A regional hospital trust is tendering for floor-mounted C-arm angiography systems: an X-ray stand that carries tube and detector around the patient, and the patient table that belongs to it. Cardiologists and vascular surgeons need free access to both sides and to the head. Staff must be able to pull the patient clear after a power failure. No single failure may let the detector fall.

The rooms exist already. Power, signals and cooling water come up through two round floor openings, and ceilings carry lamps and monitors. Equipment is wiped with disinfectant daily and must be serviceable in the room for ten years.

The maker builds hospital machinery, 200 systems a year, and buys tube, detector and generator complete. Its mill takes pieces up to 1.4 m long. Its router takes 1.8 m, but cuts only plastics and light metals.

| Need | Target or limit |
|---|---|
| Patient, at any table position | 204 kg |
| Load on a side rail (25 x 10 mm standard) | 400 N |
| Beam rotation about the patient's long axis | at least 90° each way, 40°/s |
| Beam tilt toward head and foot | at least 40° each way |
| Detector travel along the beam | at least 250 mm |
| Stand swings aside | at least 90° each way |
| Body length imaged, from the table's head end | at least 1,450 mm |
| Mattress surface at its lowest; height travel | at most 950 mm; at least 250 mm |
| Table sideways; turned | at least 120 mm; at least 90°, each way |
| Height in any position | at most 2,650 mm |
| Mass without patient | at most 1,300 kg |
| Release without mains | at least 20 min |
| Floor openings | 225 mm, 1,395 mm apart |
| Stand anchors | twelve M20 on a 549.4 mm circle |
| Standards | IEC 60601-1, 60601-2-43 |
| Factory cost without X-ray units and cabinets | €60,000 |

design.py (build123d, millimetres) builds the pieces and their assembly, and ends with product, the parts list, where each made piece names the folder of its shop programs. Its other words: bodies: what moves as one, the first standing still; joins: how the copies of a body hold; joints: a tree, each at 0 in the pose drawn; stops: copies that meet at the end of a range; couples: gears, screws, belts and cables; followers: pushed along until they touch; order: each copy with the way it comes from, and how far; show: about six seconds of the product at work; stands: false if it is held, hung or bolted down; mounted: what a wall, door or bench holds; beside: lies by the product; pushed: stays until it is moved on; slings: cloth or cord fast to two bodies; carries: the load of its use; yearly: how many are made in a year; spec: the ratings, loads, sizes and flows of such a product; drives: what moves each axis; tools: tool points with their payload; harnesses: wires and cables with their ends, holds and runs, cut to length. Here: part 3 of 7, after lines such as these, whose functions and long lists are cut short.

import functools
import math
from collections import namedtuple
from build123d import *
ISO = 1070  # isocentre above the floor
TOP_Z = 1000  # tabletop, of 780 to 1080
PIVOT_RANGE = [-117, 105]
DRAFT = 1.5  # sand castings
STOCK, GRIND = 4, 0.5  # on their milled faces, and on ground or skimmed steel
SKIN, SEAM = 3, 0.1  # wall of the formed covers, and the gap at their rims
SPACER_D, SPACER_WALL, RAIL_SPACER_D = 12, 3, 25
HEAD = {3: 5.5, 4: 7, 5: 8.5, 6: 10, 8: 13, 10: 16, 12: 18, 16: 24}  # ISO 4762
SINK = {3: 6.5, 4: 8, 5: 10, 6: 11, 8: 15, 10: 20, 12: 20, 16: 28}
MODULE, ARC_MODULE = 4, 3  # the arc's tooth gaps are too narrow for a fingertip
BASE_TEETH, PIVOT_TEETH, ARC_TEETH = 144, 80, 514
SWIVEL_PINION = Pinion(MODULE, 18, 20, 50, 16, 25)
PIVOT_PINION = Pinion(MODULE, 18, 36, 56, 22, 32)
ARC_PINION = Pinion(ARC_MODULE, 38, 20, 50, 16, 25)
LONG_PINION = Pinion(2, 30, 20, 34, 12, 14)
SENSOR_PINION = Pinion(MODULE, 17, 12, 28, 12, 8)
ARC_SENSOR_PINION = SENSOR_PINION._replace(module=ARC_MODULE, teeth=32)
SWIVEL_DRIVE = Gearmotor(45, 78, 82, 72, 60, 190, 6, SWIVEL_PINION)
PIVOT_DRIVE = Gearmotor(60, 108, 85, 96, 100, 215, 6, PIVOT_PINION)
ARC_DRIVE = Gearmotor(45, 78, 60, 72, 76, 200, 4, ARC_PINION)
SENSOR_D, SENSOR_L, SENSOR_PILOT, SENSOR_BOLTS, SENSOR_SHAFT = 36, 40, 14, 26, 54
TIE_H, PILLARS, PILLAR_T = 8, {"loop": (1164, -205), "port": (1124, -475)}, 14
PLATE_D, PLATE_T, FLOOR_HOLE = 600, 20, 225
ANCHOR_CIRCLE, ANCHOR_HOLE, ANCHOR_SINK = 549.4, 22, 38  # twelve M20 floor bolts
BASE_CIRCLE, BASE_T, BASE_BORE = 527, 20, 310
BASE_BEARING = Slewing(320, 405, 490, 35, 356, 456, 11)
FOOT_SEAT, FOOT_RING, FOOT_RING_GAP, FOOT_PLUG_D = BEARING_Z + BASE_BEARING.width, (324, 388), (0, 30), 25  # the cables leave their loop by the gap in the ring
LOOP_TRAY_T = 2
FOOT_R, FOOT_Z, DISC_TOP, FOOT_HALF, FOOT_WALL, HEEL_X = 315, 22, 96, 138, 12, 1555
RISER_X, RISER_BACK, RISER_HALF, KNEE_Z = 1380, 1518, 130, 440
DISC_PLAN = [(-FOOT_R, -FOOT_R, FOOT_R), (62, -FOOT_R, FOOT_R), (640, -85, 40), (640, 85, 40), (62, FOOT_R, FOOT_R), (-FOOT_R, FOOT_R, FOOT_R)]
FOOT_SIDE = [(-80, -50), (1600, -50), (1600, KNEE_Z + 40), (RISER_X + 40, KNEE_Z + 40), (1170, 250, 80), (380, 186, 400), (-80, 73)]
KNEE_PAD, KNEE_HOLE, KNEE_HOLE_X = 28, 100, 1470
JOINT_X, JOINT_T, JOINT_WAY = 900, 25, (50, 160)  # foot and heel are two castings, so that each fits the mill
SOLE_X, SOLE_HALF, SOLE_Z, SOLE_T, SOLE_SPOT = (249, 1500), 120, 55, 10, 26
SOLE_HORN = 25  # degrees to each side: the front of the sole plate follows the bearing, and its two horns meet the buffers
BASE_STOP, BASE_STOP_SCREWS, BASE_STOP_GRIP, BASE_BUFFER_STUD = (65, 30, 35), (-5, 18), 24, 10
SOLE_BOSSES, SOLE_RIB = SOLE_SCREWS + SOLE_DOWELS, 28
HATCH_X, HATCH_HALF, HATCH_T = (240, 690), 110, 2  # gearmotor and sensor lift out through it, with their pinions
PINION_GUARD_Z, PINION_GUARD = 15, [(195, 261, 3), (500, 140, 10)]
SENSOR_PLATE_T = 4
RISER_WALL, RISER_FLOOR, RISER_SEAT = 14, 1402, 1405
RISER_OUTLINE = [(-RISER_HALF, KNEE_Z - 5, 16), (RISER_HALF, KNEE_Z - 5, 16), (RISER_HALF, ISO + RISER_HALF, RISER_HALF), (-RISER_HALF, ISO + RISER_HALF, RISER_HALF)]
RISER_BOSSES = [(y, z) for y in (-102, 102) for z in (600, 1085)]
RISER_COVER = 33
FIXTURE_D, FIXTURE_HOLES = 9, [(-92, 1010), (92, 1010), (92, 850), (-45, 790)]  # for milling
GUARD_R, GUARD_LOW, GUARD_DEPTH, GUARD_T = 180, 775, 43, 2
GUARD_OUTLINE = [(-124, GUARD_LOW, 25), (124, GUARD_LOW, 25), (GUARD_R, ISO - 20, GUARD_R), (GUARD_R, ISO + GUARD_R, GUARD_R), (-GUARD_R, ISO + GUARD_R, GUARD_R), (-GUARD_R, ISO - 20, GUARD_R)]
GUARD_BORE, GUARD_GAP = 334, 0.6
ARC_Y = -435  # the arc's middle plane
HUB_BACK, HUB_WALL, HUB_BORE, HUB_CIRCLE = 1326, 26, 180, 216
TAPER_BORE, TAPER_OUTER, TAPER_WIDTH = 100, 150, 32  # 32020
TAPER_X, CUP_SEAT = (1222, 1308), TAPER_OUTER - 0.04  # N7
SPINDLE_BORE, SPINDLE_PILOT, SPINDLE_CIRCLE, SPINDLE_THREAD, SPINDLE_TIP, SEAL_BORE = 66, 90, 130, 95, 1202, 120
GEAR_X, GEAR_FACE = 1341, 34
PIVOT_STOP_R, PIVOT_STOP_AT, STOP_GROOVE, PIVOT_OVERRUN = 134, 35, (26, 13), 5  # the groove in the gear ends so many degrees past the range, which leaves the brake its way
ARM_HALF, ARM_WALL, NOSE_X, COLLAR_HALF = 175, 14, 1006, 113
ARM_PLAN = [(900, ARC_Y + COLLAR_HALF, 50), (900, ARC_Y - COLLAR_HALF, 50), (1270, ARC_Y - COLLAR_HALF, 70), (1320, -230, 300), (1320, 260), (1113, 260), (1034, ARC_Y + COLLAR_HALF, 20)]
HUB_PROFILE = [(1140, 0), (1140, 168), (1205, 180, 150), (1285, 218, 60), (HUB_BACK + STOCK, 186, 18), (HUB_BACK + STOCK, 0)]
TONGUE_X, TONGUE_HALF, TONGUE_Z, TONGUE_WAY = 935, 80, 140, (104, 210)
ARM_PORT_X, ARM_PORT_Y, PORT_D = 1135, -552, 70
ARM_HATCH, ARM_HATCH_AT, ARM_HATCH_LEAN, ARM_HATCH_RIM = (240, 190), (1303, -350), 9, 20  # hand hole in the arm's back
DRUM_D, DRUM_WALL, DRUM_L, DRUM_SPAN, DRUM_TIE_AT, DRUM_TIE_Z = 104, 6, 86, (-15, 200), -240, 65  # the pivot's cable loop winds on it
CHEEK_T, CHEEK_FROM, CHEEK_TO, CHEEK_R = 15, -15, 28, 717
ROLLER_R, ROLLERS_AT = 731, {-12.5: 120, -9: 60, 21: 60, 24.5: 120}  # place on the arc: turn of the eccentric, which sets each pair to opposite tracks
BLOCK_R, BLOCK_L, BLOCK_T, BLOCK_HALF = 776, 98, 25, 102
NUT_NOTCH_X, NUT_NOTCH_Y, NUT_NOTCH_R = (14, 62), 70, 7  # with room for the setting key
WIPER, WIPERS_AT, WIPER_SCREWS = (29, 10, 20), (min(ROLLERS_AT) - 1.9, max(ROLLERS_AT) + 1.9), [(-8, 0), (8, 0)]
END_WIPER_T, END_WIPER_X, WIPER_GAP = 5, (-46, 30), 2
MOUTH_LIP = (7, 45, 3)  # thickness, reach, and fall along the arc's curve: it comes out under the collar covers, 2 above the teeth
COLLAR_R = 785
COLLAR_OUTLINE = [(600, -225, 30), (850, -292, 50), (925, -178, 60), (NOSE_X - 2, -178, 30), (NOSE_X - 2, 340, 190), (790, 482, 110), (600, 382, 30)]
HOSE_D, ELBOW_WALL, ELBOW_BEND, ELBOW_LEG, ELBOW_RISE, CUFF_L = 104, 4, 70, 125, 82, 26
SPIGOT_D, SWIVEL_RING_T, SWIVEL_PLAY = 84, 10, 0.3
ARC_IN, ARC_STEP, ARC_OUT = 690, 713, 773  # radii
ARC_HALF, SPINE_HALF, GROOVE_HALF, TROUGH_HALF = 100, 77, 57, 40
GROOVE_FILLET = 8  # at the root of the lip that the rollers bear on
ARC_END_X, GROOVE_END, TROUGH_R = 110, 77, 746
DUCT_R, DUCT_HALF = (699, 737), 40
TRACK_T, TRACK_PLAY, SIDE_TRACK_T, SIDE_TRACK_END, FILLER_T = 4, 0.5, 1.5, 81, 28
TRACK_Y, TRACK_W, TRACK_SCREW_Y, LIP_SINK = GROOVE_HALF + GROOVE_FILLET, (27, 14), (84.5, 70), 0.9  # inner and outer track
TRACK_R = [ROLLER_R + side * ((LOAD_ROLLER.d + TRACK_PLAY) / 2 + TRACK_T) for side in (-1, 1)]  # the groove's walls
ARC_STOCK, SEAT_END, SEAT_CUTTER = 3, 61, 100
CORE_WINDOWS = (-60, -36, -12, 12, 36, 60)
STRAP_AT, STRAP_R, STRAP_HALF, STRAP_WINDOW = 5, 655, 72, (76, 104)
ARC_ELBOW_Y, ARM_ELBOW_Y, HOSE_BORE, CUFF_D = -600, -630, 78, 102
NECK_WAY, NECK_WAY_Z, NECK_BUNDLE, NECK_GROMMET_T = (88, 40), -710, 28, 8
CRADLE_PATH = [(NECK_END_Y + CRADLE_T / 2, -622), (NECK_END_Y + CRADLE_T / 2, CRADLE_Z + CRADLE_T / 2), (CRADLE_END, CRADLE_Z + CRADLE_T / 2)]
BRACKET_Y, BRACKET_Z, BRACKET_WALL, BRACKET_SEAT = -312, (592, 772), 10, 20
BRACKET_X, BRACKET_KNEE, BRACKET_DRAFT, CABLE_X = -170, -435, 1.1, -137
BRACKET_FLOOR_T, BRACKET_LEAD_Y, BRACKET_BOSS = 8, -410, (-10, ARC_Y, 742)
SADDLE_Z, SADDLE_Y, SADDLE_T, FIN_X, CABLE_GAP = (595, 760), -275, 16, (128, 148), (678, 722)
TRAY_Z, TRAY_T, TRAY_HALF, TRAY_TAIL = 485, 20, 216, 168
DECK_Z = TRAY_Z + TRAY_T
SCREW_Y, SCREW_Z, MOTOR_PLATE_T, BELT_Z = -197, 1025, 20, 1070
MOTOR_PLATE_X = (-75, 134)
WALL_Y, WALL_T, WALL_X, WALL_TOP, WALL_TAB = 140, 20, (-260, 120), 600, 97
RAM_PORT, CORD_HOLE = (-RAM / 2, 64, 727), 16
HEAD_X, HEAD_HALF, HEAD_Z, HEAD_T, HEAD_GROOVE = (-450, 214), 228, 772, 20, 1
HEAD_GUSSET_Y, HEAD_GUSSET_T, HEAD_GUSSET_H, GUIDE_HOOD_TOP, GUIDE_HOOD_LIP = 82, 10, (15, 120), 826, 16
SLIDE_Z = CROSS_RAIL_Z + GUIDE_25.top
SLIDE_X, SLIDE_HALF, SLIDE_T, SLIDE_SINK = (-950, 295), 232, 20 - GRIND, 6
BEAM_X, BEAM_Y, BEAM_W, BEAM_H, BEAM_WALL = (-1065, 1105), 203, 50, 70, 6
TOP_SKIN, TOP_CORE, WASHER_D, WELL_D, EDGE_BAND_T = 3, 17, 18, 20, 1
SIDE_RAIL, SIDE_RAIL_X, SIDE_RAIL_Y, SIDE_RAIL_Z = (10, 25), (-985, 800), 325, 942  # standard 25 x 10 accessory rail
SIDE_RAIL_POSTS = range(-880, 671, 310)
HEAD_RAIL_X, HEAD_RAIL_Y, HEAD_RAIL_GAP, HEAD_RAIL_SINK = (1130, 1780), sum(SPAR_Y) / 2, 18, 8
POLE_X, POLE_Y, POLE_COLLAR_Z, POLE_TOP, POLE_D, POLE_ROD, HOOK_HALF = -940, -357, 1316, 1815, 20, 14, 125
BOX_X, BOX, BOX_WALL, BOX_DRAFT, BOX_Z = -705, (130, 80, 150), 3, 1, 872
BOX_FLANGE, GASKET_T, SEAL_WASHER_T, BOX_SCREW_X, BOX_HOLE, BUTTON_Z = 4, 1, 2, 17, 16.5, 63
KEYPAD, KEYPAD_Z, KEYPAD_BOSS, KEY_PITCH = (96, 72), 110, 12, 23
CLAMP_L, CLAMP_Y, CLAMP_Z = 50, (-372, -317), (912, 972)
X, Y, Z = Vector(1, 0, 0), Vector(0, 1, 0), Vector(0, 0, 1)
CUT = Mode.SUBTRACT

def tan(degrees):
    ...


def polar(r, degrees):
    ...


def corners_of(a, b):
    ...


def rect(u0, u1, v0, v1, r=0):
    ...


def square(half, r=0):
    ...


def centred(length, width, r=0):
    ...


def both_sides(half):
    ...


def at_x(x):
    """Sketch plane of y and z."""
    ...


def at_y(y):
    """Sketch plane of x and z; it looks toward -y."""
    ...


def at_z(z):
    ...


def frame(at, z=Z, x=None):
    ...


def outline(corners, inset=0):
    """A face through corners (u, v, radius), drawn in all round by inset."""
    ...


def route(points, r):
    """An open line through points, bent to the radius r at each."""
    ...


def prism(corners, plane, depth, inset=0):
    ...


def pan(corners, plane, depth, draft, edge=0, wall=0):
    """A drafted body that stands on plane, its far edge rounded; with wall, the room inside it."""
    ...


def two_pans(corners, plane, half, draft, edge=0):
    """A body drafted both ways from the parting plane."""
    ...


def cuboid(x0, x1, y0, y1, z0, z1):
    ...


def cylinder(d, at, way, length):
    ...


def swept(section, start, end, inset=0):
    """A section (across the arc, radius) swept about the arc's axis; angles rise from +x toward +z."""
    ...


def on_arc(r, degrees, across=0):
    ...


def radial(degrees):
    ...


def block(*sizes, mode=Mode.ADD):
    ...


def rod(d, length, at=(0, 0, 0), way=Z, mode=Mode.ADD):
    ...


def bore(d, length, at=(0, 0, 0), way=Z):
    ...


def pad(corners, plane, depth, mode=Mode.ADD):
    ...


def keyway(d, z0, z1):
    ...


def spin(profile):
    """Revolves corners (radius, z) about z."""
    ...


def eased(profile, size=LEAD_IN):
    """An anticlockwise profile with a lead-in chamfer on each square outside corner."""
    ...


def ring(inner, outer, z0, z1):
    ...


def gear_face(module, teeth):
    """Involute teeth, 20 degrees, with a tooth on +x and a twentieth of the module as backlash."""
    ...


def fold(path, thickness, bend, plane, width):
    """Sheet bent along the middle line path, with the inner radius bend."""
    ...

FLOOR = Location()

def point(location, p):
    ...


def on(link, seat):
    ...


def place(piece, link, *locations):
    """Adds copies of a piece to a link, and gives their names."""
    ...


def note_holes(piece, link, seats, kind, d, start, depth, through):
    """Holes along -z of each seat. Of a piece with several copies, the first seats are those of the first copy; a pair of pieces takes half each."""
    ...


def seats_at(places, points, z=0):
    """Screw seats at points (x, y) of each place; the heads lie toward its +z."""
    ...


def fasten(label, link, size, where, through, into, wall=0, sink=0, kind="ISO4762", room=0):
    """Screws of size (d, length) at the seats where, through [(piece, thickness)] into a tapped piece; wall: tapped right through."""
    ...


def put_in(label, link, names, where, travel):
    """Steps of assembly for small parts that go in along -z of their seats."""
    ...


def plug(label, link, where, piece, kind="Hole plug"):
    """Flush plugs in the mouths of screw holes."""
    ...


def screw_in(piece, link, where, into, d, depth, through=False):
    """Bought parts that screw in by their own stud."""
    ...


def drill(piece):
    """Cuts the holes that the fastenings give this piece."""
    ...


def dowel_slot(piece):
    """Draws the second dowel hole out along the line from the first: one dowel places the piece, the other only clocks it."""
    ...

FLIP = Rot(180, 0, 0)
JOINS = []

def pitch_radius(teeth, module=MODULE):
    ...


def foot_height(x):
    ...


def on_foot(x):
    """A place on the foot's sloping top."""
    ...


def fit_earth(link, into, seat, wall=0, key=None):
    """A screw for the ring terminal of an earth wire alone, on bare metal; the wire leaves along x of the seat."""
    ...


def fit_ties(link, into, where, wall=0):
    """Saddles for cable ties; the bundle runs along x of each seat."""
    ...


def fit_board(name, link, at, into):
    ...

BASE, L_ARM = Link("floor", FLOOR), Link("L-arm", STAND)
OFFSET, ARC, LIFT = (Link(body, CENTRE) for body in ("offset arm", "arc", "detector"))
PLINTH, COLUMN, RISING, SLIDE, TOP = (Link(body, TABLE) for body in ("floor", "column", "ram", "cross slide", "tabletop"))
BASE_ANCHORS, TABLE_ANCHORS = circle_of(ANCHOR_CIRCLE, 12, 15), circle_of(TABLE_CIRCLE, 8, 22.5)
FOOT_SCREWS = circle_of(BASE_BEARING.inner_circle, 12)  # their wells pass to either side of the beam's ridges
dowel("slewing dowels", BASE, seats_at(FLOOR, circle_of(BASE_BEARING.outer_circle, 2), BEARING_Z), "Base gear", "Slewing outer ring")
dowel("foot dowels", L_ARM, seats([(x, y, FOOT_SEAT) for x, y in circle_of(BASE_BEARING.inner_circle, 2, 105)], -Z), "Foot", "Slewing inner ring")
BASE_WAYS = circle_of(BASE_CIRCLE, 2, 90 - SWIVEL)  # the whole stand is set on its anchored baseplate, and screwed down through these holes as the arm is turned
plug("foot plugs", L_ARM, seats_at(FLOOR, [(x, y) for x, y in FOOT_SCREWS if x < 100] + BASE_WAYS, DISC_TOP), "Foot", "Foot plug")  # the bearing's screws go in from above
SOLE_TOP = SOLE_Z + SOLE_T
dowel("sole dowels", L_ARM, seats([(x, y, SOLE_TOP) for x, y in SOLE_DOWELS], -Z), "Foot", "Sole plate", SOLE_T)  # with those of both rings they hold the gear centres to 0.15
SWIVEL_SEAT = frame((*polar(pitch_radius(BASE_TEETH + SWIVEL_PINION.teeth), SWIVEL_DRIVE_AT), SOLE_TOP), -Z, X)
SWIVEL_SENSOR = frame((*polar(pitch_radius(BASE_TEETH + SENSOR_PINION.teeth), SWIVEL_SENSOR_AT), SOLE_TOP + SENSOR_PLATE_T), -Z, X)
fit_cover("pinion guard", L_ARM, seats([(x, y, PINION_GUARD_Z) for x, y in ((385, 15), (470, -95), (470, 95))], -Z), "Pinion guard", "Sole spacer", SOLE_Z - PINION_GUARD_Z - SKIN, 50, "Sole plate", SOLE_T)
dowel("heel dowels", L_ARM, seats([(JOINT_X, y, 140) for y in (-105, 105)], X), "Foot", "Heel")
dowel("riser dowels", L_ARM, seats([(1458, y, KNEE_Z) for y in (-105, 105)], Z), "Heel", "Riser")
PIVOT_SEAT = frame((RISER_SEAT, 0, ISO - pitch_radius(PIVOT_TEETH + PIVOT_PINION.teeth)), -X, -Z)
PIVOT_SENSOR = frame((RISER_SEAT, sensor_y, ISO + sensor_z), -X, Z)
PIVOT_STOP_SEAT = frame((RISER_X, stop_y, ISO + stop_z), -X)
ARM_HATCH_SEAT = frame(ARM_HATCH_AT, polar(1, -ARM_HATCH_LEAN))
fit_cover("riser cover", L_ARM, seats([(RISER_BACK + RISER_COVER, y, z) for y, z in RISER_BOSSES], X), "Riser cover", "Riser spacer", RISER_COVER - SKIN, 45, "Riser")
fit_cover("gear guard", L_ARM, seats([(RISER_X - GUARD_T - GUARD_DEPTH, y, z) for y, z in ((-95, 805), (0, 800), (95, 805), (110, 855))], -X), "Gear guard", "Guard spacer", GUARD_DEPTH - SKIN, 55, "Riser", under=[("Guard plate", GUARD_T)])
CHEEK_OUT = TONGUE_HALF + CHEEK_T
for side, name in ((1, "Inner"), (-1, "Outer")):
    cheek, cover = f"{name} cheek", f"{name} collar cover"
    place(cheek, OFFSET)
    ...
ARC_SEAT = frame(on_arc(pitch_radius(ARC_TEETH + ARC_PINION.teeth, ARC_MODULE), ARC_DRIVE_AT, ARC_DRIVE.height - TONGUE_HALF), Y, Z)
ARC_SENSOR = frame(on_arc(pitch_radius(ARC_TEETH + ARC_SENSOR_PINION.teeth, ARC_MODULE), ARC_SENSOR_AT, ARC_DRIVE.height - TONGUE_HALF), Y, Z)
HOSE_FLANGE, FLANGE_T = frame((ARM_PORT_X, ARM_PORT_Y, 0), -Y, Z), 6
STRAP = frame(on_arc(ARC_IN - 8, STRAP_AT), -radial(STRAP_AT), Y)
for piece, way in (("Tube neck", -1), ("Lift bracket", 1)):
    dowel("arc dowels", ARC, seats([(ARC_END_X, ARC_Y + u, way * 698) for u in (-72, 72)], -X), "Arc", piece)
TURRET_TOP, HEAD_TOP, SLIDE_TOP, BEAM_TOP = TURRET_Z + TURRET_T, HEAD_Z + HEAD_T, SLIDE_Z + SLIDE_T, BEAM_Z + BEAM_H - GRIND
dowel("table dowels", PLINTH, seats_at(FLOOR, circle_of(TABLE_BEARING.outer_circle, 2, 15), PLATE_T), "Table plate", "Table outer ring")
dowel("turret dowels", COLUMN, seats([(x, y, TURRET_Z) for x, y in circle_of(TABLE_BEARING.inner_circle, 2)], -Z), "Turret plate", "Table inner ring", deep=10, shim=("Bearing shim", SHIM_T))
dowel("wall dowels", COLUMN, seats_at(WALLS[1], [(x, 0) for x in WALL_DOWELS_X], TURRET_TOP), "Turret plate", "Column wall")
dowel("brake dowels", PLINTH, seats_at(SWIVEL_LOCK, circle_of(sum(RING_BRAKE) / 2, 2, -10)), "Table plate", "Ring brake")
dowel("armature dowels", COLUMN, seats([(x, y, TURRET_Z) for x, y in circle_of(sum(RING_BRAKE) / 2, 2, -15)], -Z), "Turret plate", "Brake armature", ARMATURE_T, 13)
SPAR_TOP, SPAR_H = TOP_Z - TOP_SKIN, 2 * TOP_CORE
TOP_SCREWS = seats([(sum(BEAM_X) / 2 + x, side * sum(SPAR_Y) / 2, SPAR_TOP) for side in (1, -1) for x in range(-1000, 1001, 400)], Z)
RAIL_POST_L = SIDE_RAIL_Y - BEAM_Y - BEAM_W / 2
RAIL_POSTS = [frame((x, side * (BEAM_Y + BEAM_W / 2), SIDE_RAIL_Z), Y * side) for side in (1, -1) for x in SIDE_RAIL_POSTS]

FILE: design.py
place("Side rail", TOP, *[Pos(0, 0, SIDE_RAIL_Z) * turn * Pos(0, SIDE_RAIL_Y + SIDE_RAIL[0] / 2, 0) for turn in (FLOOR, FLIP)])
put_in("rail posts", TOP, place("Rail post", TOP, *RAIL_POSTS), RAIL_POSTS, 100)
CORD_CLIP, CORD_POST = Pos(SIDE_RAIL_POSTS[1], -309, SIDE_RAIL_Z), f"Rail post-{len(SIDE_RAIL_POSTS) + 2}"
place("Cord clip", TOP, CORD_CLIP)
fasten("side rails", TOP, (8, 25), [at * Pos(0, 0, RAIL_POST_L + SIDE_RAIL[0]) for at in RAIL_POSTS], [("Side rail", SIDE_RAIL[0])], "Rail post", kind="ISO10642")
BEAM_ENDS = [frame((x, y, BEAM_TOP - BEAM_H / 2), X * way, Y) for x, way in zip(BEAM_X, (-1, 1)) for y in (BEAM_Y, -BEAM_Y)]
put_in("tube plugs", TOP, place("Tube plug", TOP, *BEAM_ENDS), BEAM_ENDS, 18)
HEAD_RAILS = [Pos(0, side * HEAD_RAIL_Y, BEAM_TOP - HEAD_RAIL_GAP) for side in (1, -1)]
HEAD_RAIL_HOLES = [(x, 0) for x in (1180, 1455, 1730)]
place("Head rail", TOP, *HEAD_RAILS)
place("Head rail spacer", TOP, *seats_at(HEAD_RAILS, HEAD_RAIL_HOLES))  # clamps hook over the rail between them
HEAD_RAIL_SCREWS = seats_at(HEAD_RAILS, HEAD_RAIL_HOLES, HEAD_RAIL_GAP + TOP_SKIN + SPAR_H - HEAD_RAIL_SINK)
fasten("head rails", TOP, (6, 60), HEAD_RAIL_SCREWS, [("Top spar", SPAR_H - HEAD_RAIL_SINK), ("Lower skin", TOP_SKIN), ("Head rail spacer", HEAD_RAIL_GAP)], "Head rail", sink=HEAD_RAIL_SINK, kind="ISO10642", room=TOP_SKIN)
plug("top plugs", TOP, [Pos(seat.position.X, seat.position.Y, TOP_Z) for seat in TOP_SCREWS + HEAD_RAIL_SCREWS], "Upper skin")
CLAMPS = [Pos(POLE_X, 0, 0), Pos(BOX_X, 0, 0)]
BOX_FOOT = BOX[1] / 2 - BOX[2] * tan(BOX_DRAFT)
BOX_SEAT = Pos(BOX_X, CLAMP_Y[0], BOX_Z) * Rot(BOX_DRAFT, 0, 0) * Pos(0, -BOX_FOOT, 0)  # its drafted back lies flat on the clamp
BOX_FRONT = BOX_SEAT * Pos(0, -BOX_FOOT, 0) * Rot(90 + BOX_DRAFT, 0, 0)
BOX_LINK = on(TOP, BOX_SEAT)
LID_Z = BOX[2] + GASKET_T + BOX_WALL
place("Rail clamp", TOP, *CLAMPS)
screw_in("Thumb screw", TOP, [at * frame((0, -SIDE_RAIL_Y - SIDE_RAIL[0] / 2, CLAMP_Z[0]), -Z) for at in CLAMPS], "Rail clamp", 6, SIDE_RAIL_Z - SIDE_RAIL[1] / 2 - CLAMP_Z[0], True)
for piece in ("Pole tube", "Pole collar", "Pole rod", "Pole hook"):
    place(piece, TOP, Pos(POLE_X, POLE_Y, 0))
POLE_SET, POLE_WALL = [at * frame((CLAMP_L / 2, POLE_Y, SIDE_RAIL_Z + 12), X, -Z) for at in CLAMPS], (CLAMP_L - POLE_D) / 2
put_in("pole", TOP, place("Clamp lever", TOP, POLE_SET[0]), POLE_SET[:1], POLE_WALL + 2)
note_holes("Rail clamp", TOP, POLE_SET, "tap", 6, 0, POLE_WALL, True)
COLLAR_SET = [frame((POLE_X, POLE_Y - POLE_ROD / 2 - 8, POLE_COLLAR_Z + 7), -Y)]
fasten("pole collar", TOP, (5, 8), COLLAR_SET, [], "Pole collar", 8, kind="ISO4026")
place("Control box", TOP, BOX_SEAT)
place("Lid gasket", TOP, BOX_SEAT * Pos(0, 0, BOX[2]))
place("Control lid", TOP, BOX_SEAT * Pos(0, 0, LID_Z - BOX_WALL))
place("Stop button", TOP, BOX_SEAT * Pos(30, 0, LID_Z))
place("Joystick", TOP, BOX_SEAT * Pos(-25, 0, LID_Z))
KEYPAD_SEAT = BOX_FRONT * Pos(0, KEYPAD_Z, 0)
place("Keypad", TOP, KEYPAD_SEAT)
place("Panel nut", TOP, *[BOX_SEAT * frame((x, 0, LID_Z - BOX_WALL), -Z) for x in (30, -25)])
BUTTON_SEATS = seats_at(BOX_FRONT, [(-BOX_SCREW_X, BUTTON_Z), (BOX_SCREW_X, BUTTON_Z)])  # back-off and rescue; the box's screws are driven through their holes first
place("Push button", TOP, *BUTTON_SEATS)
place("Button nut", TOP, *[seat * FLIP * Pos(0, 0, BOX_WALL) for seat in BUTTON_SEATS])
place("Cable gland", TOP, BOX_SEAT * FLIP)
place("Gland nut", TOP, BOX_SEAT * Pos(0, 0, BOX_WALL))
LID_SCREWS = corners_of(BOX[0] - BOX_FLANGE, BOX[1] - BOX_FLANGE)
CLAMP_HOLES = [at * frame((side * BOX_SCREW_X, CLAMP_Y[0], SIDE_RAIL_Z - 8), -Y) for at in CLAMPS for side in (-1, 1)]
BOX_SCREWS = seats_at(CLAMP_HOLES[2:], [(0, 0)], BOX_WALL)
put_in("control box", TOP, place("Sealing washer", TOP, *BOX_SCREWS), BOX_SCREWS, 10)
fasten("control box", TOP, (5, 16), seats_at(BOX_SCREWS, [(0, 0)], SEAL_WASHER_T), [(None, SEAL_WASHER_T), ("Control box", BOX_WALL)], None, kind="ISO7380")
note_holes("Rail clamp", TOP, CLAMP_HOLES, "tap", 5, 0, 13, False)
fasten("control lid", TOP, (4, 12), seats_at(BOX_SEAT, LID_SCREWS, LID_Z), [("Control lid", BOX_WALL), ("Lid gasket", GASKET_T)], None, kind="ISO7380")
JOINS.extend([name, "Control box-1", "press"] for name in place("Insert", TOP, *seats_at(BOX_SEAT, LID_SCREWS, BOX[2])))  # knurled and melted in


# ---------------------------------------------------------------- Holds of the harnesses
fit_ties(L_ARM, "Sole plate", {"toe": Pos(640, 50, SOLE_TOP)}, SOLE_T)
fit_ties(L_ARM, "Riser", {"riser": frame((RISER_FLOOR, 84, 740), X, Z), "sensor": frame((RISER_FLOOR, -76, 720), X, Z)}, RISER_FLOOR - RISER_X)
fit_ties(L_ARM, "Foot", {"roof": on_foot(HATCH_X[0] + 6) * Pos(0, 55, -FOOT_WALL) * FLIP}, FOOT_WALL)
fit_ties(OFFSET, "Offset arm", {"loop": frame((*PILLARS["loop"], -45), X, (0, *polar(1, 165))), "port": frame((*PILLARS["port"], -28), X, (0, *polar(1, 172)))}, PILLAR_T)
fit_ties(ARC, "Lift bracket", {"split": frame(BRACKET_BOSS, -Z, -X)})
fit_ties(LIFT, "Detector tray", {"tray": frame((0, 100, DECK_Z), Z, Y)}, TRAY_T)
fit_ties(LIFT, "Motor plate", {"shelf": frame((MOTOR_PLATE_X[1], SCREW_Y, SCREW_Z + MOTOR_PLATE_T / 2), X, Z)})
fit_ties(RISING, "Head plate", {"head": frame((-128, 22, HEAD_TOP), Z, Y)}, HEAD_T)
fit_ties(SLIDE, "Cross plate", {"under": frame((-268, 22, SLIDE_Z), -Z, Y), "deck": Pos(-423, -90, SLIDE_TOP), "drive": Pos(-235, -30, SLIDE_TOP), "window": frame((-715, -160, SLIDE_Z), -Z, X), "tail": frame((-900, -205, SLIDE_Z), -Z, Y)}, SLIDE_T)
fit_earth(L_ARM, "Sole plate", frame((790, 90, SOLE_TOP), Z, -X), SOLE_T)
fit_earth(OFFSET, "Offset arm", frame((950, ARC_Y, -TONGUE_Z), -Z, -X))
fit_earth(ARC, "Tube cradle", frame((20, *CRADLE_PATH[0]), Z, Y))
fit_earth(LIFT, "Detector tray", frame((70, -205, DECK_Z), Z, X))
fit_earth(RISING, "Head plate", frame((-195, -90, HEAD_TOP), Z, X), HEAD_T)
fit_earth(SLIDE, "Cross plate", frame((-543, -130, SLIDE_TOP), Z, X), SLIDE_T)
fit_earth(RISING, "Head gusset", frame((-340, -HEAD_GUSSET_Y - HEAD_GUSSET_T / 2, 745), -Y, -Z), HEAD_GUSSET_T)
fit_earth(COLUMN, "Column wall", frame((WALL_X[0], -WALL_Y - WALL_T / 2, 460), -X, -Z))
fit_earth(SLIDE, "Cross plate", frame((-830, -70, SLIDE_Z), -Z, -X), SLIDE_T, "Tail")
fit_earth(TOP, "Frame beam", frame((-790, -BEAM_Y - BEAM_W / 2, 925), -Y, -X), BEAM_WALL)
TABLE_BOARD = frame((-640, 40, SLIDE_TOP), Z, Y)
fit_board("Table board", SLIDE, TABLE_BOARD, "Cross plate")
GROMMET = frame((CABLE_X, BRACKET_Y, sum(CABLE_GAP) / 2), -Y)
HUB_GROMMET = frame((RISER_X + 20, 0, ISO), -X)
place("Spindle grommet", L_ARM, HUB_GROMMET)
NECK_GROMMET = frame((ARC_END_X, ARC_Y, NECK_WAY_Z), -X, Y)
place("Neck grommet", ARC, NECK_GROMMET)
place("Bracket grommet", ARC, GROMMET)
place("Cord grommet", RISING, frame(RAM_PORT, X))

# ================================================================ Base and L-arm
def make_baseplate():
    with BuildPart() as plate:
        spin(ring(FLOOR_HOLE, PLATE_D, 0, PLATE_T))
        with Locations(*[(x, y, PLATE_T) for x, y in BASE_ANCHORS]):
            CounterSinkHole(ANCHOR_HOLE / 2, ANCHOR_SINK / 2, counter_sink_angle=90)
        drill("Baseplate")
    return plate.part


def make_floor_ring():
    with BuildPart() as trim:
        spin(ring(PLATE_D + 0.2, 2 * FOOT_R, 0, FOOT_Z - 4))
    return trim.part


def make_loop_tray():
    with BuildPart() as tray:  # the cables' loop glides on it
        spin(ring(FLOOR_HOLE - 4, BASE_BORE - 0.5, 0, LOOP_TRAY_T))
    return tray.part


def make_base_gear():
    with BuildPart() as gear:
        extrude(gear_face(MODULE, BASE_TEETH), BASE_T)
        bore(BASE_BORE, BASE_T)
        drill("Base gear")
    return gear.part


def make_base_stop():
    return make_stop("Base stop", BASE_STOP[2], BASE_STOP[:2])


def foot_body(wall=0):
    """The round end and the beam that rises from it to the knee."""
    disc = pan(DISC_PLAN, at_z(FOOT_Z), DISC_TOP - FOOT_Z, 3, 24, wall)
    beam = (pan(rect(-60, HEEL_X, -FOOT_HALF, FOOT_HALF)[:1] + rect(-60, HEEL_X, -FOOT_HALF, FOOT_HALF, 36)[1:3] + [(-60, FOOT_HALF)], at_z(FOOT_Z), 500, 1.1, 0, wall) & prism(FOOT_SIDE, at_y(200), 400, wall)).solid()
    ridges = [e for e in beam.edges() if FOOT_Z + 20 < e.bounding_box().min.Z < KNEE_Z and e.bounding_box().size.X > 20]
    return (disc + beam.fillet(24 - wall, ridges)) & cuboid(-400, 1600, -400, 400, 0, KNEE_Z - KNEE_PAD if wall else KNEE_Z + STOCK)


def foot_room():
    knee = prism([(KNEE_HOLE_X + x, y, r) for x, y, r in square(KNEE_HOLE / 2, 40)], at_z(KNEE_Z + STOCK), -KNEE_PAD - 2 * STOCK)
    hatch = prism(rect(HATCH_X[0] + 22, HATCH_X[1] - 22, 10 - HATCH_HALF, HATCH_HALF - 10, 12), at_z(DISC_TOP + 30), 150) & foot_body()
    return foot_body(FOOT_WALL) + knee + hatch

@functools.cache
def foot_casting():
    with BuildPart() as foot:
        add(foot_body())
        add(foot_room(), mode=CUT)
        for x, y in FOOT_SCREWS:  # bosses that stand on the bearing
            roof = max(DISC_TOP, foot_height(x) if abs(y) < FOOT_HALF - 40 else 0) - 8
            add(Solid.make_cone(18, 18 + (roof - FOOT_SEAT) * tan(3), roof - FOOT_SEAT + STOCK, Plane((x, y, FOOT_SEAT - STOCK))))
        section = Plane.XZ * outline(ring(*FOOT_RING, FOOT_SEAT - STOCK, DISC_TOP - 6))
        revolve(section.rotate(Axis.Z, FOOT_RING_GAP[1]), Axis.Z, 360 + FOOT_RING_GAP[0] - FOOT_RING_GAP[1])  # the ring that joins them to one seat
        for x, y in SOLE_BOSSES:  # ribs that carry the sole plate
            roof, side = foot_height(x - 18) - 10, math.copysign(1, y)
            pad(rect(x - SOLE_RIB / 2, x + SOLE_RIB / 2, y - side * SOLE_RIB / 2, side * (FOOT_HALF - 10), 4), at_z(roof), SOLE_TOP + 3 - roof)
            add(Solid.make_cone(11, 11.5, STOCK + 5, Plane((x, y, SOLE_TOP - STOCK))))
        half, top = JOINT_WAY
        flanges = mirrored([(FOOT_HALF, KNEE_Z), (FOOT_HALF, SOLE_TOP + 3), (half, SOLE_TOP + 3, 5), (half, top, 30)])
        add(prism(flanges, at_x(JOINT_X - JOINT_T), 2 * JOINT_T) & foot_body(FOOT_WALL / 2))
    return foot.part


def foot_half(side):
    with BuildPart() as half:
        add(foot_casting())
        split(bisect_by=at_x(JOINT_X), keep=side)
        add([cylinder(SOLE_SPOT, (x, y, SOLE_TOP), -Z, STOCK + 1) for x, y in SOLE_BOSSES], mode=CUT)
    return half.part


def make_foot():
    with BuildPart() as foot:
        add(foot_half(Keep.BOTTOM))
        bore(BASE_BEARING.race, STOCK + 1, (0, 0, FOOT_SEAT), -Z)
        add([cylinder(FOOT_PLUG_D, (x, y, DISC_TOP), -Z, FOOT_WALL) for x, y in BASE_WAYS], mode=CUT)
        drill("Foot")
    return foot.part


def make_heel():
    with BuildPart() as heel:
        add(foot_half(Keep.TOP))
        split(bisect_by=at_z(KNEE_Z), keep=Keep.BOTTOM)
        drill("Heel")
    return heel.part


def sole_blank(stock=0):
    with BuildPart() as plate:
        pad(both_sides([(*polar(SOLE_X[0] - 10, SOLE_HORN), 0), (SOLE_HALF / tan(SOLE_HORN), SOLE_HALF, 5), (SOLE_X[1], SOLE_HALF, 12)]), at_z(SOLE_Z), SOLE_T)
        bore(2 * SOLE_X[0], SOLE_T, (0, 0, SOLE_Z))
        bore(SWIVEL_DRIVE.pilot - 2 * stock, SOLE_T, SWIVEL_SEAT.position, -Z)
        x, y, _ = SWIVEL_SENSOR.position
        pad(rect(x - 40, x + 40, y - 40, y + 90, 40), at_z(SOLE_Z), SOLE_T, CUT)  # the sensor's pinion passes here
    return plate.part


def make_sole_plate():
    with BuildPart() as plate:
        add(sole_blank())
        drill("Sole plate")
    return plate.part


def make_sensor_foot():
    with BuildPart() as plate:
        pad(rect(-22, 62, -22, 62, 8), Plane.XY, SENSOR_PLATE_T)
        bore(SENSOR_PILOT + 0.4, SENSOR_PLATE_T)
        drill("Sensor foot")
    return plate.part


HATCH_ENDS = [Plane(on_foot(x)).offset(HATCH_T / 2) for x in HATCH_X]
CREST_X, CREST_Z, CREST_R = FOOT_SIDE[-2]
CREST = Vector(CREST_X, 0, CREST_Z) + (HATCH_ENDS[0].z_dir + HATCH_ENDS[1].z_dir) * (HATCH_T / 2 / (1 + HATCH_ENDS[0].z_dir.dot(HATCH_ENDS[1].z_dir)))
HATCH_PATH = [(p.X, p.Z) for p in (HATCH_ENDS[0].origin, CREST, HATCH_ENDS[1].origin)]


def make_foot_hatch():
    with BuildPart() as hatch:
        fold(HATCH_PATH, HATCH_T, CREST_R, at_y(HATCH_HALF), 2 * HATCH_HALF)
        drill("Foot hatch")
    return hatch.part


def make_pinion_guard():
    with BuildPart() as guard:
        pad(both_sides(PINION_GUARD), at_z(PINION_GUARD_Z), SKIN)
        bore(2 * FOOT_R + 4, FOOT_Z)
        bore(12, SOLE_TOP, SWIVEL_SENSOR.position, -Z)
        drill("Pinion guard")
    return guard.part


RISER_PADS = [rect(-108, 62, 812, 938, 12), [(y, ISO + z, r) for y, z, r in square(80, 80)]]
RISER_BORES = [(SPINDLE_PILOT, 0, ISO), (PIVOT_DRIVE.pilot, 0, PIVOT_SEAT.position.Z)]


@functools.cache
def riser_outside():
    dimples = [Solid.make_cone(12, 10, STOCK + 7, Plane((RISER_X - STOCK, y, z), z_dir=X)) for y, z in FIXTURE_HOLES]
    return pan(RISER_OUTLINE, at_x(RISER_BACK + STOCK), RISER_X - RISER_BACK - 2 * STOCK, 1.1, 12) - dimples


@functools.cache
def riser_casting():
    back = RISER_BACK + STOCK
    room = [(y, max(z, KNEE_Z + 16), max(r, 30)) for y, z, r in RISER_OUTLINE]
    with BuildPart() as riser:
        add(riser_outside())
        add(pan(room, at_x(back), RISER_FLOOR - RISER_WALL - back, DRAFT, RISER_WALL + 4, RISER_WALL), mode=CUT)
        add(pan(rect(-42, 42, KNEE_Z - 60, KNEE_Z + 90, 30), at_x(back), KNEE_HOLE_X - 42 - back, 2, 25), mode=CUT)  # cable way
        for corners in RISER_PADS:
            add(pan(corners, at_x(RISER_FLOOR - 1), RISER_SEAT + STOCK - RISER_FLOOR + 1, 5))
        for y, z in RISER_BOSSES:
            add(pan(rect(y - math.copysign(12, y), y + math.copysign(24, y), z - 12, z + 12, 6), at_x(RISER_FLOOR - 1), back - RISER_FLOOR + 1, 1.1))
        for d, y, z in RISER_BORES:
            bore(d - 2 * STOCK, 36, (RISER_X - STOCK - 1, y, z), X)
    return riser.part


def make_riser():
    with BuildPart() as riser:
        add(riser_casting())
        block(RISER_X, RISER_BACK, -200, 200, KNEE_Z, 1300, mode=Mode.INTERSECT)
        for corners in RISER_PADS:
            pad(corners, at_x(RISER_SEAT), 10, CUT)
        for d, y, z in RISER_BORES:
            bore(d, 30, (RISER_X, y, z), X)
        bore(SENSOR_PILOT, 30, PIVOT_SENSOR.position, -X)
        add([cylinder(FIXTURE_D, (RISER_X, y, z), X, 24) for y, z in FIXTURE_HOLES], mode=CUT)
        drill("Riser")
    return riser.part


def riser_cover_body(wall=0):
    return pan([(y, max(z, KNEE_Z + 2), max(r, 24)) for y, z, r in RISER_OUTLINE], at_x(RISER_BACK), RISER_COVER, 5, 16, wall)


def shell(body, *rims, gap=SEAM):
    """A formed cover; rims: a point of each plane where it is trimmed, and the way into the cover."""
    add(body())
    add(body(SKIN), mode=CUT)
    for at, way in rims:
        split(bisect_by=Plane(at + way * gap, z_dir=way))


def make_riser_cover():
    with BuildPart() as cover:
        shell(riser_cover_body, (X * RISER_BACK, X))
        drill("Riser cover")
    return cover.part


def guard_body(wall=0):
    return pan(GUARD_OUTLINE, at_x(RISER_X - GUARD_T), -GUARD_DEPTH, 3, 8, wall)


def make_guard_half(piece, keep):
    with BuildPart() as guard:
        shell(guard_body, (X * (RISER_X - GUARD_T - GUARD_GAP * (keep == Keep.BOTTOM)), -X))
        bore(GUARD_BORE, 60, (RISER_X, 0, ISO), -X)
        split(bisect_by=at_z(ISO + GUARD_GAP * (keep == Keep.TOP)), keep=keep)
        drill(piece)
    return guard.part


def make_gear_guard():
    """It comes off downward with the arm in place, and bares both pinions."""
    return make_guard_half("Gear guard", Keep.BOTTOM)


def make_gear_hood():
    return make_guard_half("Gear hood", Keep.TOP)


def make_guard_plate():
    with BuildPart() as plate:
        pad(GUARD_OUTLINE, at_x(RISER_X), -GUARD_T)
        for d, at in ((166, (RISER_SEAT, 0, ISO)), (84, PIVOT_SEAT.position), (80, PIVOT_SENSOR.position), (SINK[16], PIVOT_STOP_SEAT.position + X)):
            bore(d, 40, at, -X)
        drill("Guard plate")
    return plate.part


def make_spacer(length):
    with BuildPart() as spacer:
        spin(ring(SPACER_D - 2 * SPACER_WALL, SPACER_D, 0, length))
    return spacer.part


def make_sole_spacer():
    return make_spacer(SOLE_Z - PINION_GUARD_Z - SKIN)


def make_riser_spacer():
    return make_spacer(RISER_COVER - SKIN)


def make_guard_spacer():
    return make_spacer(GUARD_DEPTH - SKIN)


def make_collar_spacer():
    return make_spacer(COLLAR_HALF - SKIN - CHEEK_OUT)


def pinion_profile(p):
    tip, top = pitch_radius(p.teeth + 2, p.module), p.hub_l + p.face
    return eased([(p.bore / 2, 0), (p.hub_d / 2, 0), (p.hub_d / 2, p.hub_l), (tip, p.hub_l), (tip, top), (p.bore / 2, top)])


def make_pinion(piece, p):
    with BuildPart() as pinion:
        spin(pinion_profile(p))
        extrude(gear_face(p.module, p.teeth), p.hub_l + p.face, mode=Mode.INTERSECT)
        keyway(p.bore, 0, p.hub_l + p.face)
        drill(piece)
    return pinion.part


def make_swivel_pinion():
    return make_pinion("Swivel pinion", SWIVEL_PINION)


def make_pivot_pinion():
    return make_pinion("Pivot pinion", PIVOT_PINION)


def make_arc_pinion():
    return make_pinion("Arc pinion", ARC_PINION)


def make_long_pinion():
    return make_pinion("Long pinion", LONG_PINION)


def make_arc_sensor_pinion():
    return make_pinion("Arc sensor pinion", ARC_SENSOR_PINION)


def make_sensor_pinion():
    return make_pinion("Sensor pinion", SENSOR_PINION)


# ================================================================ Pivot and offset arm
def along_pivot(corners, start):
    return eased([(d / 2, x - start) for d, x in corners])


TAPER_END = TAPER_X[1] + TAPER_WIDTH
SPINDLE_PROFILE = along_pivot([
    (SPINDLE_BORE, SPINDLE_TIP), (SPINDLE_THREAD, SPINDLE_TIP), (SPINDLE_THREAD, TAPER_X[0] + 6), (TAPER_BORE + 0.02, TAPER_X[0] + 6), (TAPER_BORE + 0.02, TAPER_END),
    (SEAL_BORE, TAPER_END), (SEAL_BORE, RISER_X - 18), (160, RISER_X - 18), (160, RISER_X), (SPINDLE_PILOT - 0.04, RISER_X), (SPINDLE_PILOT - 0.04, RISER_X + 20), (SPINDLE_BORE, RISER_X + 20)], SPINDLE_TIP)
HOUSING_PROFILE = along_pivot([
    (CUP_SEAT, TAPER_X[0]), (HUB_BORE - 0.06, TAPER_X[0]), (HUB_BORE - 0.06, HUB_BACK), (246, HUB_BACK), (246, GEAR_X), (HUB_BORE - 0.06, GEAR_X), (HUB_BORE - 0.06, GEAR_X + 15),
    (CUP_SEAT, GEAR_X + 15), (CUP_SEAT, TAPER_X[1]), (138, TAPER_X[1]), (138, TAPER_X[0] + TAPER_WIDTH), (CUP_SEAT, TAPER_X[0] + TAPER_WIDTH)], TAPER_X[0])
GEAR_PROFILE = eased(ring(HUB_BORE, MODULE * (PIVOT_TEETH + 2), 0, GEAR_FACE))
STOP_PLAY = math.degrees((STOP_GROOVE[0] - HEAD[16]) / 2 / PIVOT_STOP_R)
STOP_GROOVE_ENDS = [270 + PIVOT_STOP_AT - travel - side * (PIVOT_OVERRUN - STOP_PLAY) for side, travel in zip((1, -1), PIVOT_RANGE[::-1])]


def make_pivot_spindle():
    with BuildPart() as spindle:
        spin(SPINDLE_PROFILE)
        drill("Pivot spindle")
    return spindle.part


def make_pivot_housing():
    with BuildPart() as housing:
        spin(HOUSING_PROFILE)
        drill("Pivot housing")
    return housing.part


def make_pivot_gear():
    with BuildPart() as gear:
        spin(GEAR_PROFILE)
        extrude(gear_face(MODULE, PIVOT_TEETH), GEAR_FACE, mode=Mode.INTERSECT)
        with BuildSketch(at_z(GEAR_FACE)):  # groove for the stop screw
            SlotArc(Edge.make_circle(PIVOT_STOP_R, start_angle=STOP_GROOVE_ENDS[0], end_angle=STOP_GROOVE_ENDS[1]), STOP_GROOVE[0])
        extrude(amount=-STOP_GROOVE[1], mode=CUT)
        drill("Pivot gear")
    return gear.part


@functools.cache
def strut_body(wall=0):
    """The arm from the hub to the collar: round about the pivot, flat in front."""
    section = [(-700, -ARM_HALF), (ARM_HALF, -ARM_HALF, ARM_HALF), (ARM_HALF, ARM_HALF, ARM_HALF), (-700, ARM_HALF)]
    half = (pan(ARM_PLAN, at_z(0), 250, DRAFT, 0, wall) & prism(section, at_x(800), 600, wall)).solid()
    rim = [e for e in half.edges() if (e @ 0.5).Z > ARM_HALF * 0.6 and not (abs((e @ 0.5).Y) < 1 and e.bounding_box().size.Y < 1)]
    half = half.fillet(36 - wall, rim) & pan(rect(NOSE_X, 1400, -700, 300), at_z(0), 300, 1.1, 0, wall)
    return half + half.mirror(Plane.XY)


@functools.cache
def arm_outside():
    with BuildPart() as arm:
        add(strut_body())
        revolve(outline(HUB_PROFILE), Axis.X)
        add(two_pans(rect(TONGUE_X - 4, NOSE_X + 30, ARC_Y - TONGUE_HALF - 7, ARC_Y + TONGUE_HALF + 7, 8), at_z(0), TONGUE_Z, DRAFT, 4))
        rod(144, 14, (ARM_PORT_X, ARM_PORT_Y, 0), Y)
        pad(centred(*ARM_HATCH, 20), Plane(ARM_HATCH_SEAT), -10)
    return arm.part


@functools.cache
def arm_core():
    """The room inside the arm, with its four prints."""
    with BuildPart() as core:
        add(strut_body(ARM_WALL))
        revolve(outline([(1170, 0), (1170, 150), (1210, 167), (1275, 194, 20), (HUB_BACK - HUB_WALL, 188, 8), (HUB_BACK - HUB_WALL, 0)]), Axis.X)
        block(HUB_BACK - HUB_WALL, 1400, -700, 300, -300, 300, mode=CUT)
        rod(HUB_BORE - 2 * STOCK, 130, (HUB_BACK - HUB_WALL - 10, 0, 0), X)
        rod(PORT_D, 40, (ARM_PORT_X, ARM_PORT_Y, 0), Y)
        rod(160, 60, (ARM_PORT_X, ARM_PORT_Y, 0), -Y)
        pad(rect(ARC_Y - TONGUE_WAY[0] / 2, ARC_Y + TONGUE_WAY[0] / 2, -TONGUE_WAY[1] / 2 - 15, TONGUE_WAY[1] / 2 + 15, 3), at_x(TONGUE_X - 70), 180)
        pad(centred(*(size - 2 * ARM_HATCH_RIM for size in ARM_HATCH), 30), Plane(ARM_HATCH_SEAT), -30)
        pad(centred(*(size + 4 for size in ARM_HATCH), 22), Plane(ARM_HATCH_SEAT), 40)
        for x, y in PILLARS.values():  # leaves the pillars that the harnesses are tied to
            pad(rect(x - PILLAR_T, x, y - 18, y + 18, 3), at_z(-ARM_HALF), 2 * ARM_HALF, CUT)
    return core.part


def make_offset_arm():
    with BuildPart() as arm:
        add(arm_outside())
        add(arm_core(), mode=CUT)
        bore(440, 20, (HUB_BACK, 0, 0), X)
        bore(HUB_BORE, HUB_WALL + 2, (HUB_BACK, 0, 0), -X)
        for side in (-1, 1):
            pad(rect(TONGUE_X - 10, NOSE_X - 6, -TONGUE_Z - 5, TONGUE_Z + 5), at_y(ARC_Y + side * TONGUE_HALF), -side * 10, CUT)
        drill("Offset arm")
    return arm.part


def make_arm_hatch():
    with BuildPart() as hatch:
        pad(centred(*ARM_HATCH, 20), Plane.XY, HATCH_T)
        drill("Arm hatch")
    return hatch.part


def make_cable_drum():
    (start, finish), r, hole = DRUM_SPAN, DRUM_D / 2, SPINDLE_BORE / 2 - 1
    with BuildPart() as drum:
        spin([(hole, 0), (r, 0), (r, DRUM_L, 2), (r - DRUM_WALL, DRUM_L, 2), (r - DRUM_WALL, DRUM_WALL), (hole, DRUM_WALL)])
        pad([(0, 0), *(polar(DRUM_D, a) for a in (finish, 270, start))], at_z(DRUM_WALL), DRUM_L, CUT)  # the bundle comes out of the spindle by this open side
        for z in (DRUM_TIE_Z - 16, DRUM_TIE_Z + 5):  # slots for the tie
            pad([(-5, z), (5, z), (5, z + 5), (1, z + 10), (-1, z + 10), (-5, z + 5)], at_x(r - 2 * DRUM_WALL), 3 * DRUM_WALL, CUT)
        drill("Cable drum")
    return drum.part


def make_cheek(piece, y):
    reach = BLOCK_R + BLOCK_L
    with BuildPart() as cheek:
        pad([polar(700, CHEEK_FROM), polar(reach, CHEEK_FROM), (905, -140, 40), (NOSE_X - 14, -140, 10), (NOSE_X - 14, 150, 40), (830, 370, 60), polar(reach, CHEEK_TO), polar(700, CHEEK_TO)], at_y(y), CHEEK_T)
        bore(2 * CHEEK_R, CHEEK_T, (0, y, 0), -Y)
        drill(piece)
        dowel_slot(piece)
    return cheek.part


def make_inner_cheek():
    return make_cheek("Inner cheek", ARC_Y + CHEEK_OUT)


def make_outer_cheek():
    return make_cheek("Outer cheek", ARC_Y - TONGUE_HALF)


def make_roller_block():
    with BuildPart() as bar:
        block(0, BLOCK_L, -BLOCK_HALF, BLOCK_HALF, 0, BLOCK_T)
        for side in (-1, 1):
            pad(rect(*NUT_NOTCH_X, side * NUT_NOTCH_Y, side * (BLOCK_HALF + 10), NUT_NOTCH_R), Plane.XY, BLOCK_T, CUT)
        drill("Roller block")
    return bar.part


def make_groove_wiper():
    with BuildPart() as wiper:
        Box(*WIPER, align=(Align.CENTER, Align.CENTER, Align.MIN))
        drill("Groove wiper")
    return wiper.part


def make_end_wiper():
    (tip, back), inside, half = END_WIPER_X, SPINE_HALF + SIDE_TRACK_T + WIPER_GAP, BLOCK_HALF - 1
    thick, reach, fall = MOUTH_LIP
    with BuildPart() as wiper:
        pad(both_sides([(0, inside, 1), (tip, inside, 3), (tip, half, 3), (back, half, 6)]), Plane.XY, END_WIPER_T)
        pad([(0, END_WIPER_T), (-fall, reach, 1), (thick - fall, reach, 5), (thick, END_WIPER_T)], at_y(SPINE_HALF), 2 * SPINE_HALF)  # keeps fingers on the teeth out of the carriage
        drill("End wiper")
    return wiper.part


def make_sensor_plate():
    sensor = point(ARC_SEAT.inverse(), ARC_SENSOR.position)
    with BuildPart() as plate:
        pad(rect(sensor.X - 24, ARC_DRIVE.half + 2, -ARC_DRIVE.half - 2, ARC_DRIVE.half + 2, 8), Plane.XY, SENSOR_PLATE_T)
        bore(ARC_DRIVE.pilot + 0.4, SENSOR_PLATE_T)
        bore(SENSOR_PILOT + 0.4, SENSOR_PLATE_T, (sensor.X, sensor.Y, 0))
        drill("Sensor plate")
    return plate.part


def collar_body(side, wall=0):
    return pan(COLLAR_OUTLINE, at_y(ARC_Y), -side * COLLAR_HALF, 3, 18, wall)


COLLAR_NOTCH = (TONGUE_Z + 4, TONGUE_HALF + 9)  # half height and half width, round the tongue


def make_collar_cover(piece, side):
    with BuildPart() as cover:
        shell(functools.partial(collar_body, side), (Y * ARC_Y, Y * side))
        bore(2 * COLLAR_R, 400, (0, ARC_Y - 200, 0), Y)
        block(NOSE_X - 20, NOSE_X + 5, ARC_Y - COLLAR_NOTCH[1], ARC_Y + COLLAR_NOTCH[1], -COLLAR_NOTCH[0], COLLAR_NOTCH[0], mode=CUT)
        drill(piece)
    return cover.part


def make_inner_collar_cover():
    return make_collar_cover("Inner collar cover", 1)


def make_outer_collar_cover():
    return make_collar_cover("Outer collar cover", -1)


def pipe(points, d):
    path = route(points, ELBOW_BEND)
    return Solid.sweep(Face(Wire.make_circle(d / 2, Plane(frame(path @ 0, path % 0)))), path)


ELBOW_PATH, PIPE_BORE = [(0, 0, 0), (0, 0, ELBOW_RISE), (ELBOW_LEG, 0, ELBOW_RISE)], HOSE_D - 2 * ELBOW_WALL


def make_hose_flange():
    length = ARM_PORT_Y - ARM_ELBOW_Y - SWIVEL_PLAY
    with BuildPart() as flange:
        spin([(PIPE_BORE / 2, 0), (71, 0), (71, FLANGE_T), (HOSE_D / 2, FLANGE_T, 3), (HOSE_D / 2, length), (PIPE_BORE / 2, length)])
        drill("Hose flange")
    return flange.part


def make_hose_elbow():
    r, lip, path = SPIGOT_D / 2, -SWIVEL_RING_T - 2 * SWIVEL_PLAY, [(0, 0, 10), *ELBOW_PATH[1:]]
    with BuildPart() as elbow:
        add(pipe(path, HOSE_D))
        rod(CUFF_D + 2 * ELBOW_WALL, CUFF_L + ELBOW_WALL, path[-1], -X)
        add(pipe(path, PIPE_BORE), mode=CUT)
        bore(CUFF_D, CUFF_L, path[-1], -X)
        spin([(r - 3, lip - 4), (r + 3.5, lip - 4), (r + 3.5, lip), (r, lip), (r, 0), (HOSE_D / 2, 0), (HOSE_D / 2, 10), (PIPE_BORE / 2, 10), (r - 3, 3)])
    return elbow.part


def make_swivel_ring():
    with BuildPart() as half:
        spin(ring(SPIGOT_D + 2 * SWIVEL_PLAY, PIPE_BORE - 2 * SWIVEL_PLAY, -SWIVEL_RING_T - SWIVEL_PLAY, -SWIVEL_PLAY))
        split(bisect_by=at_x(0.3))
        drill("Swivel ring")
    return half.part


def make_hose_saddle():
    start = on_arc(STRAP_R, STRAP_AT, ARC_HALF - 2)
    with BuildPart() as saddle:
        pad(rect(-ARC_HALF + 2, ARC_HALF - 2, -STRAP_HALF, STRAP_HALF), Plane(STRAP), -12)
        pad(rect(-ARC_HALF + 2, ARC_HALF - 2, 2 - HOSE_D / 2, HOSE_D / 2 - 2), Plane(STRAP), 20)
        rod(HOSE_D, start.Y - ARC_ELBOW_Y - SWIVEL_PLAY, start, -Y)
        bore(PIPE_BORE, 400, start - Y * ELBOW_WALL, -Y)
        pad(rect(-ARC_HALF - 1, ARC_HALF - 2 - ELBOW_WALL, -37, 37), Plane(STRAP), -12, CUT)
        add(swept([(0, ARC_IN - CROWN), (ARC_HALF + 1, ARC_IN), (ARC_HALF + 1, ARC_OUT), (-ARC_HALF - 1, ARC_OUT), (-ARC_HALF - 1, ARC_IN)], -10, 25), mode=CUT)
        drill("Hose saddle")
    return saddle.part


# ================================================================ Arc
CROWN = 2  # draft of the arc's inner and outer faces


def mirrored(half):
    return half + [(-c[0], *c[1:]) for c in half[::-1] if c[0]]


def arc_outside(spine=SPINE_HALF):
    return swept(mirrored([(0, ARC_IN - CROWN), (ARC_HALF, ARC_IN, 10), (ARC_HALF, ARC_STEP - 2, 3), (SPINE_HALF + ARC_STOCK + 1, ARC_STEP - 1.02), (spine, ARC_STEP - 1), (spine, ARC_OUT), (0, ARC_OUT + CROWN)]), -88, 88)


@functools.cache
def arc_core():
    """The cable duct, the trough for the gear, and the windows that tie them together."""
    with BuildPart() as core:
        add(swept(rect(-DUCT_HALF, DUCT_HALF, *DUCT_R, 6), -86, 86))
        add(swept(rect(-TROUGH_HALF, TROUGH_HALF - ARC_STOCK, TROUGH_R, ARC_OUT + 40), -GROOVE_END, GROOVE_END))
        for a in CORE_WINDOWS:
            rod(40, 30, on_arc(DUCT_R[1] - 10, a), radial(a))
        pad(rect(-STRAP_WINDOW[0] / 2, STRAP_WINDOW[0] / 2, -STRAP_WINDOW[1] / 2, STRAP_WINDOW[1] / 2, 20), Plane(STRAP).offset(30), -60)
    return core.part


def arc_groove(side):
    with BuildPart() as groove:
        with BuildSketch(at_y(ARC_Y + side * GROOVE_HALF)):
            SlotArc(Edge.make_circle(ROLLER_R, start_angle=-GROOVE_END, end_angle=GROOVE_END), TRACK_R[1] - TRACK_R[0])
        extrude(amount=-side * ARC_HALF)
        fillet(groove.faces().sort_by(Axis.Y, reverse=side < 0)[0].edges(), GROOVE_FILLET)
    return groove.part


def make_arc():
    with BuildPart() as arc:
        add(arc_outside())
        block(-100, ARC_END_X, -600, -300, -800, 800, mode=CUT)
        add(arc_core(), mode=CUT)
        for side in (-1, 1):
            add(arc_groove(side), mode=CUT)
        with BuildSketch(at_y(ARC_Y + TROUGH_HALF)):  # seat of the gear
            SlotArc(Edge.make_circle(TROUGH_R + 0.1 + SEAT_CUTTER / 2, start_angle=-SEAT_END, end_angle=SEAT_END), SEAT_CUTTER)
        extrude(amount=ARC_STOCK + 1, mode=CUT)
        drill("Arc")
    return arc.part


TRACK_END = GROOVE_END - 0.1


def make_track(piece, r, width):
    with BuildPart() as strip:
        add(swept(rect(TRACK_Y, TRACK_Y + width, r, r + TRACK_T), -TRACK_END, TRACK_END))
        drill(piece)
    return strip.part


def make_inner_track():
    return make_track("Inner track", TRACK_R[0], TRACK_W[0])


def make_outer_track():
    return make_track("Outer track", TRACK_R[1] - TRACK_T, TRACK_W[1])
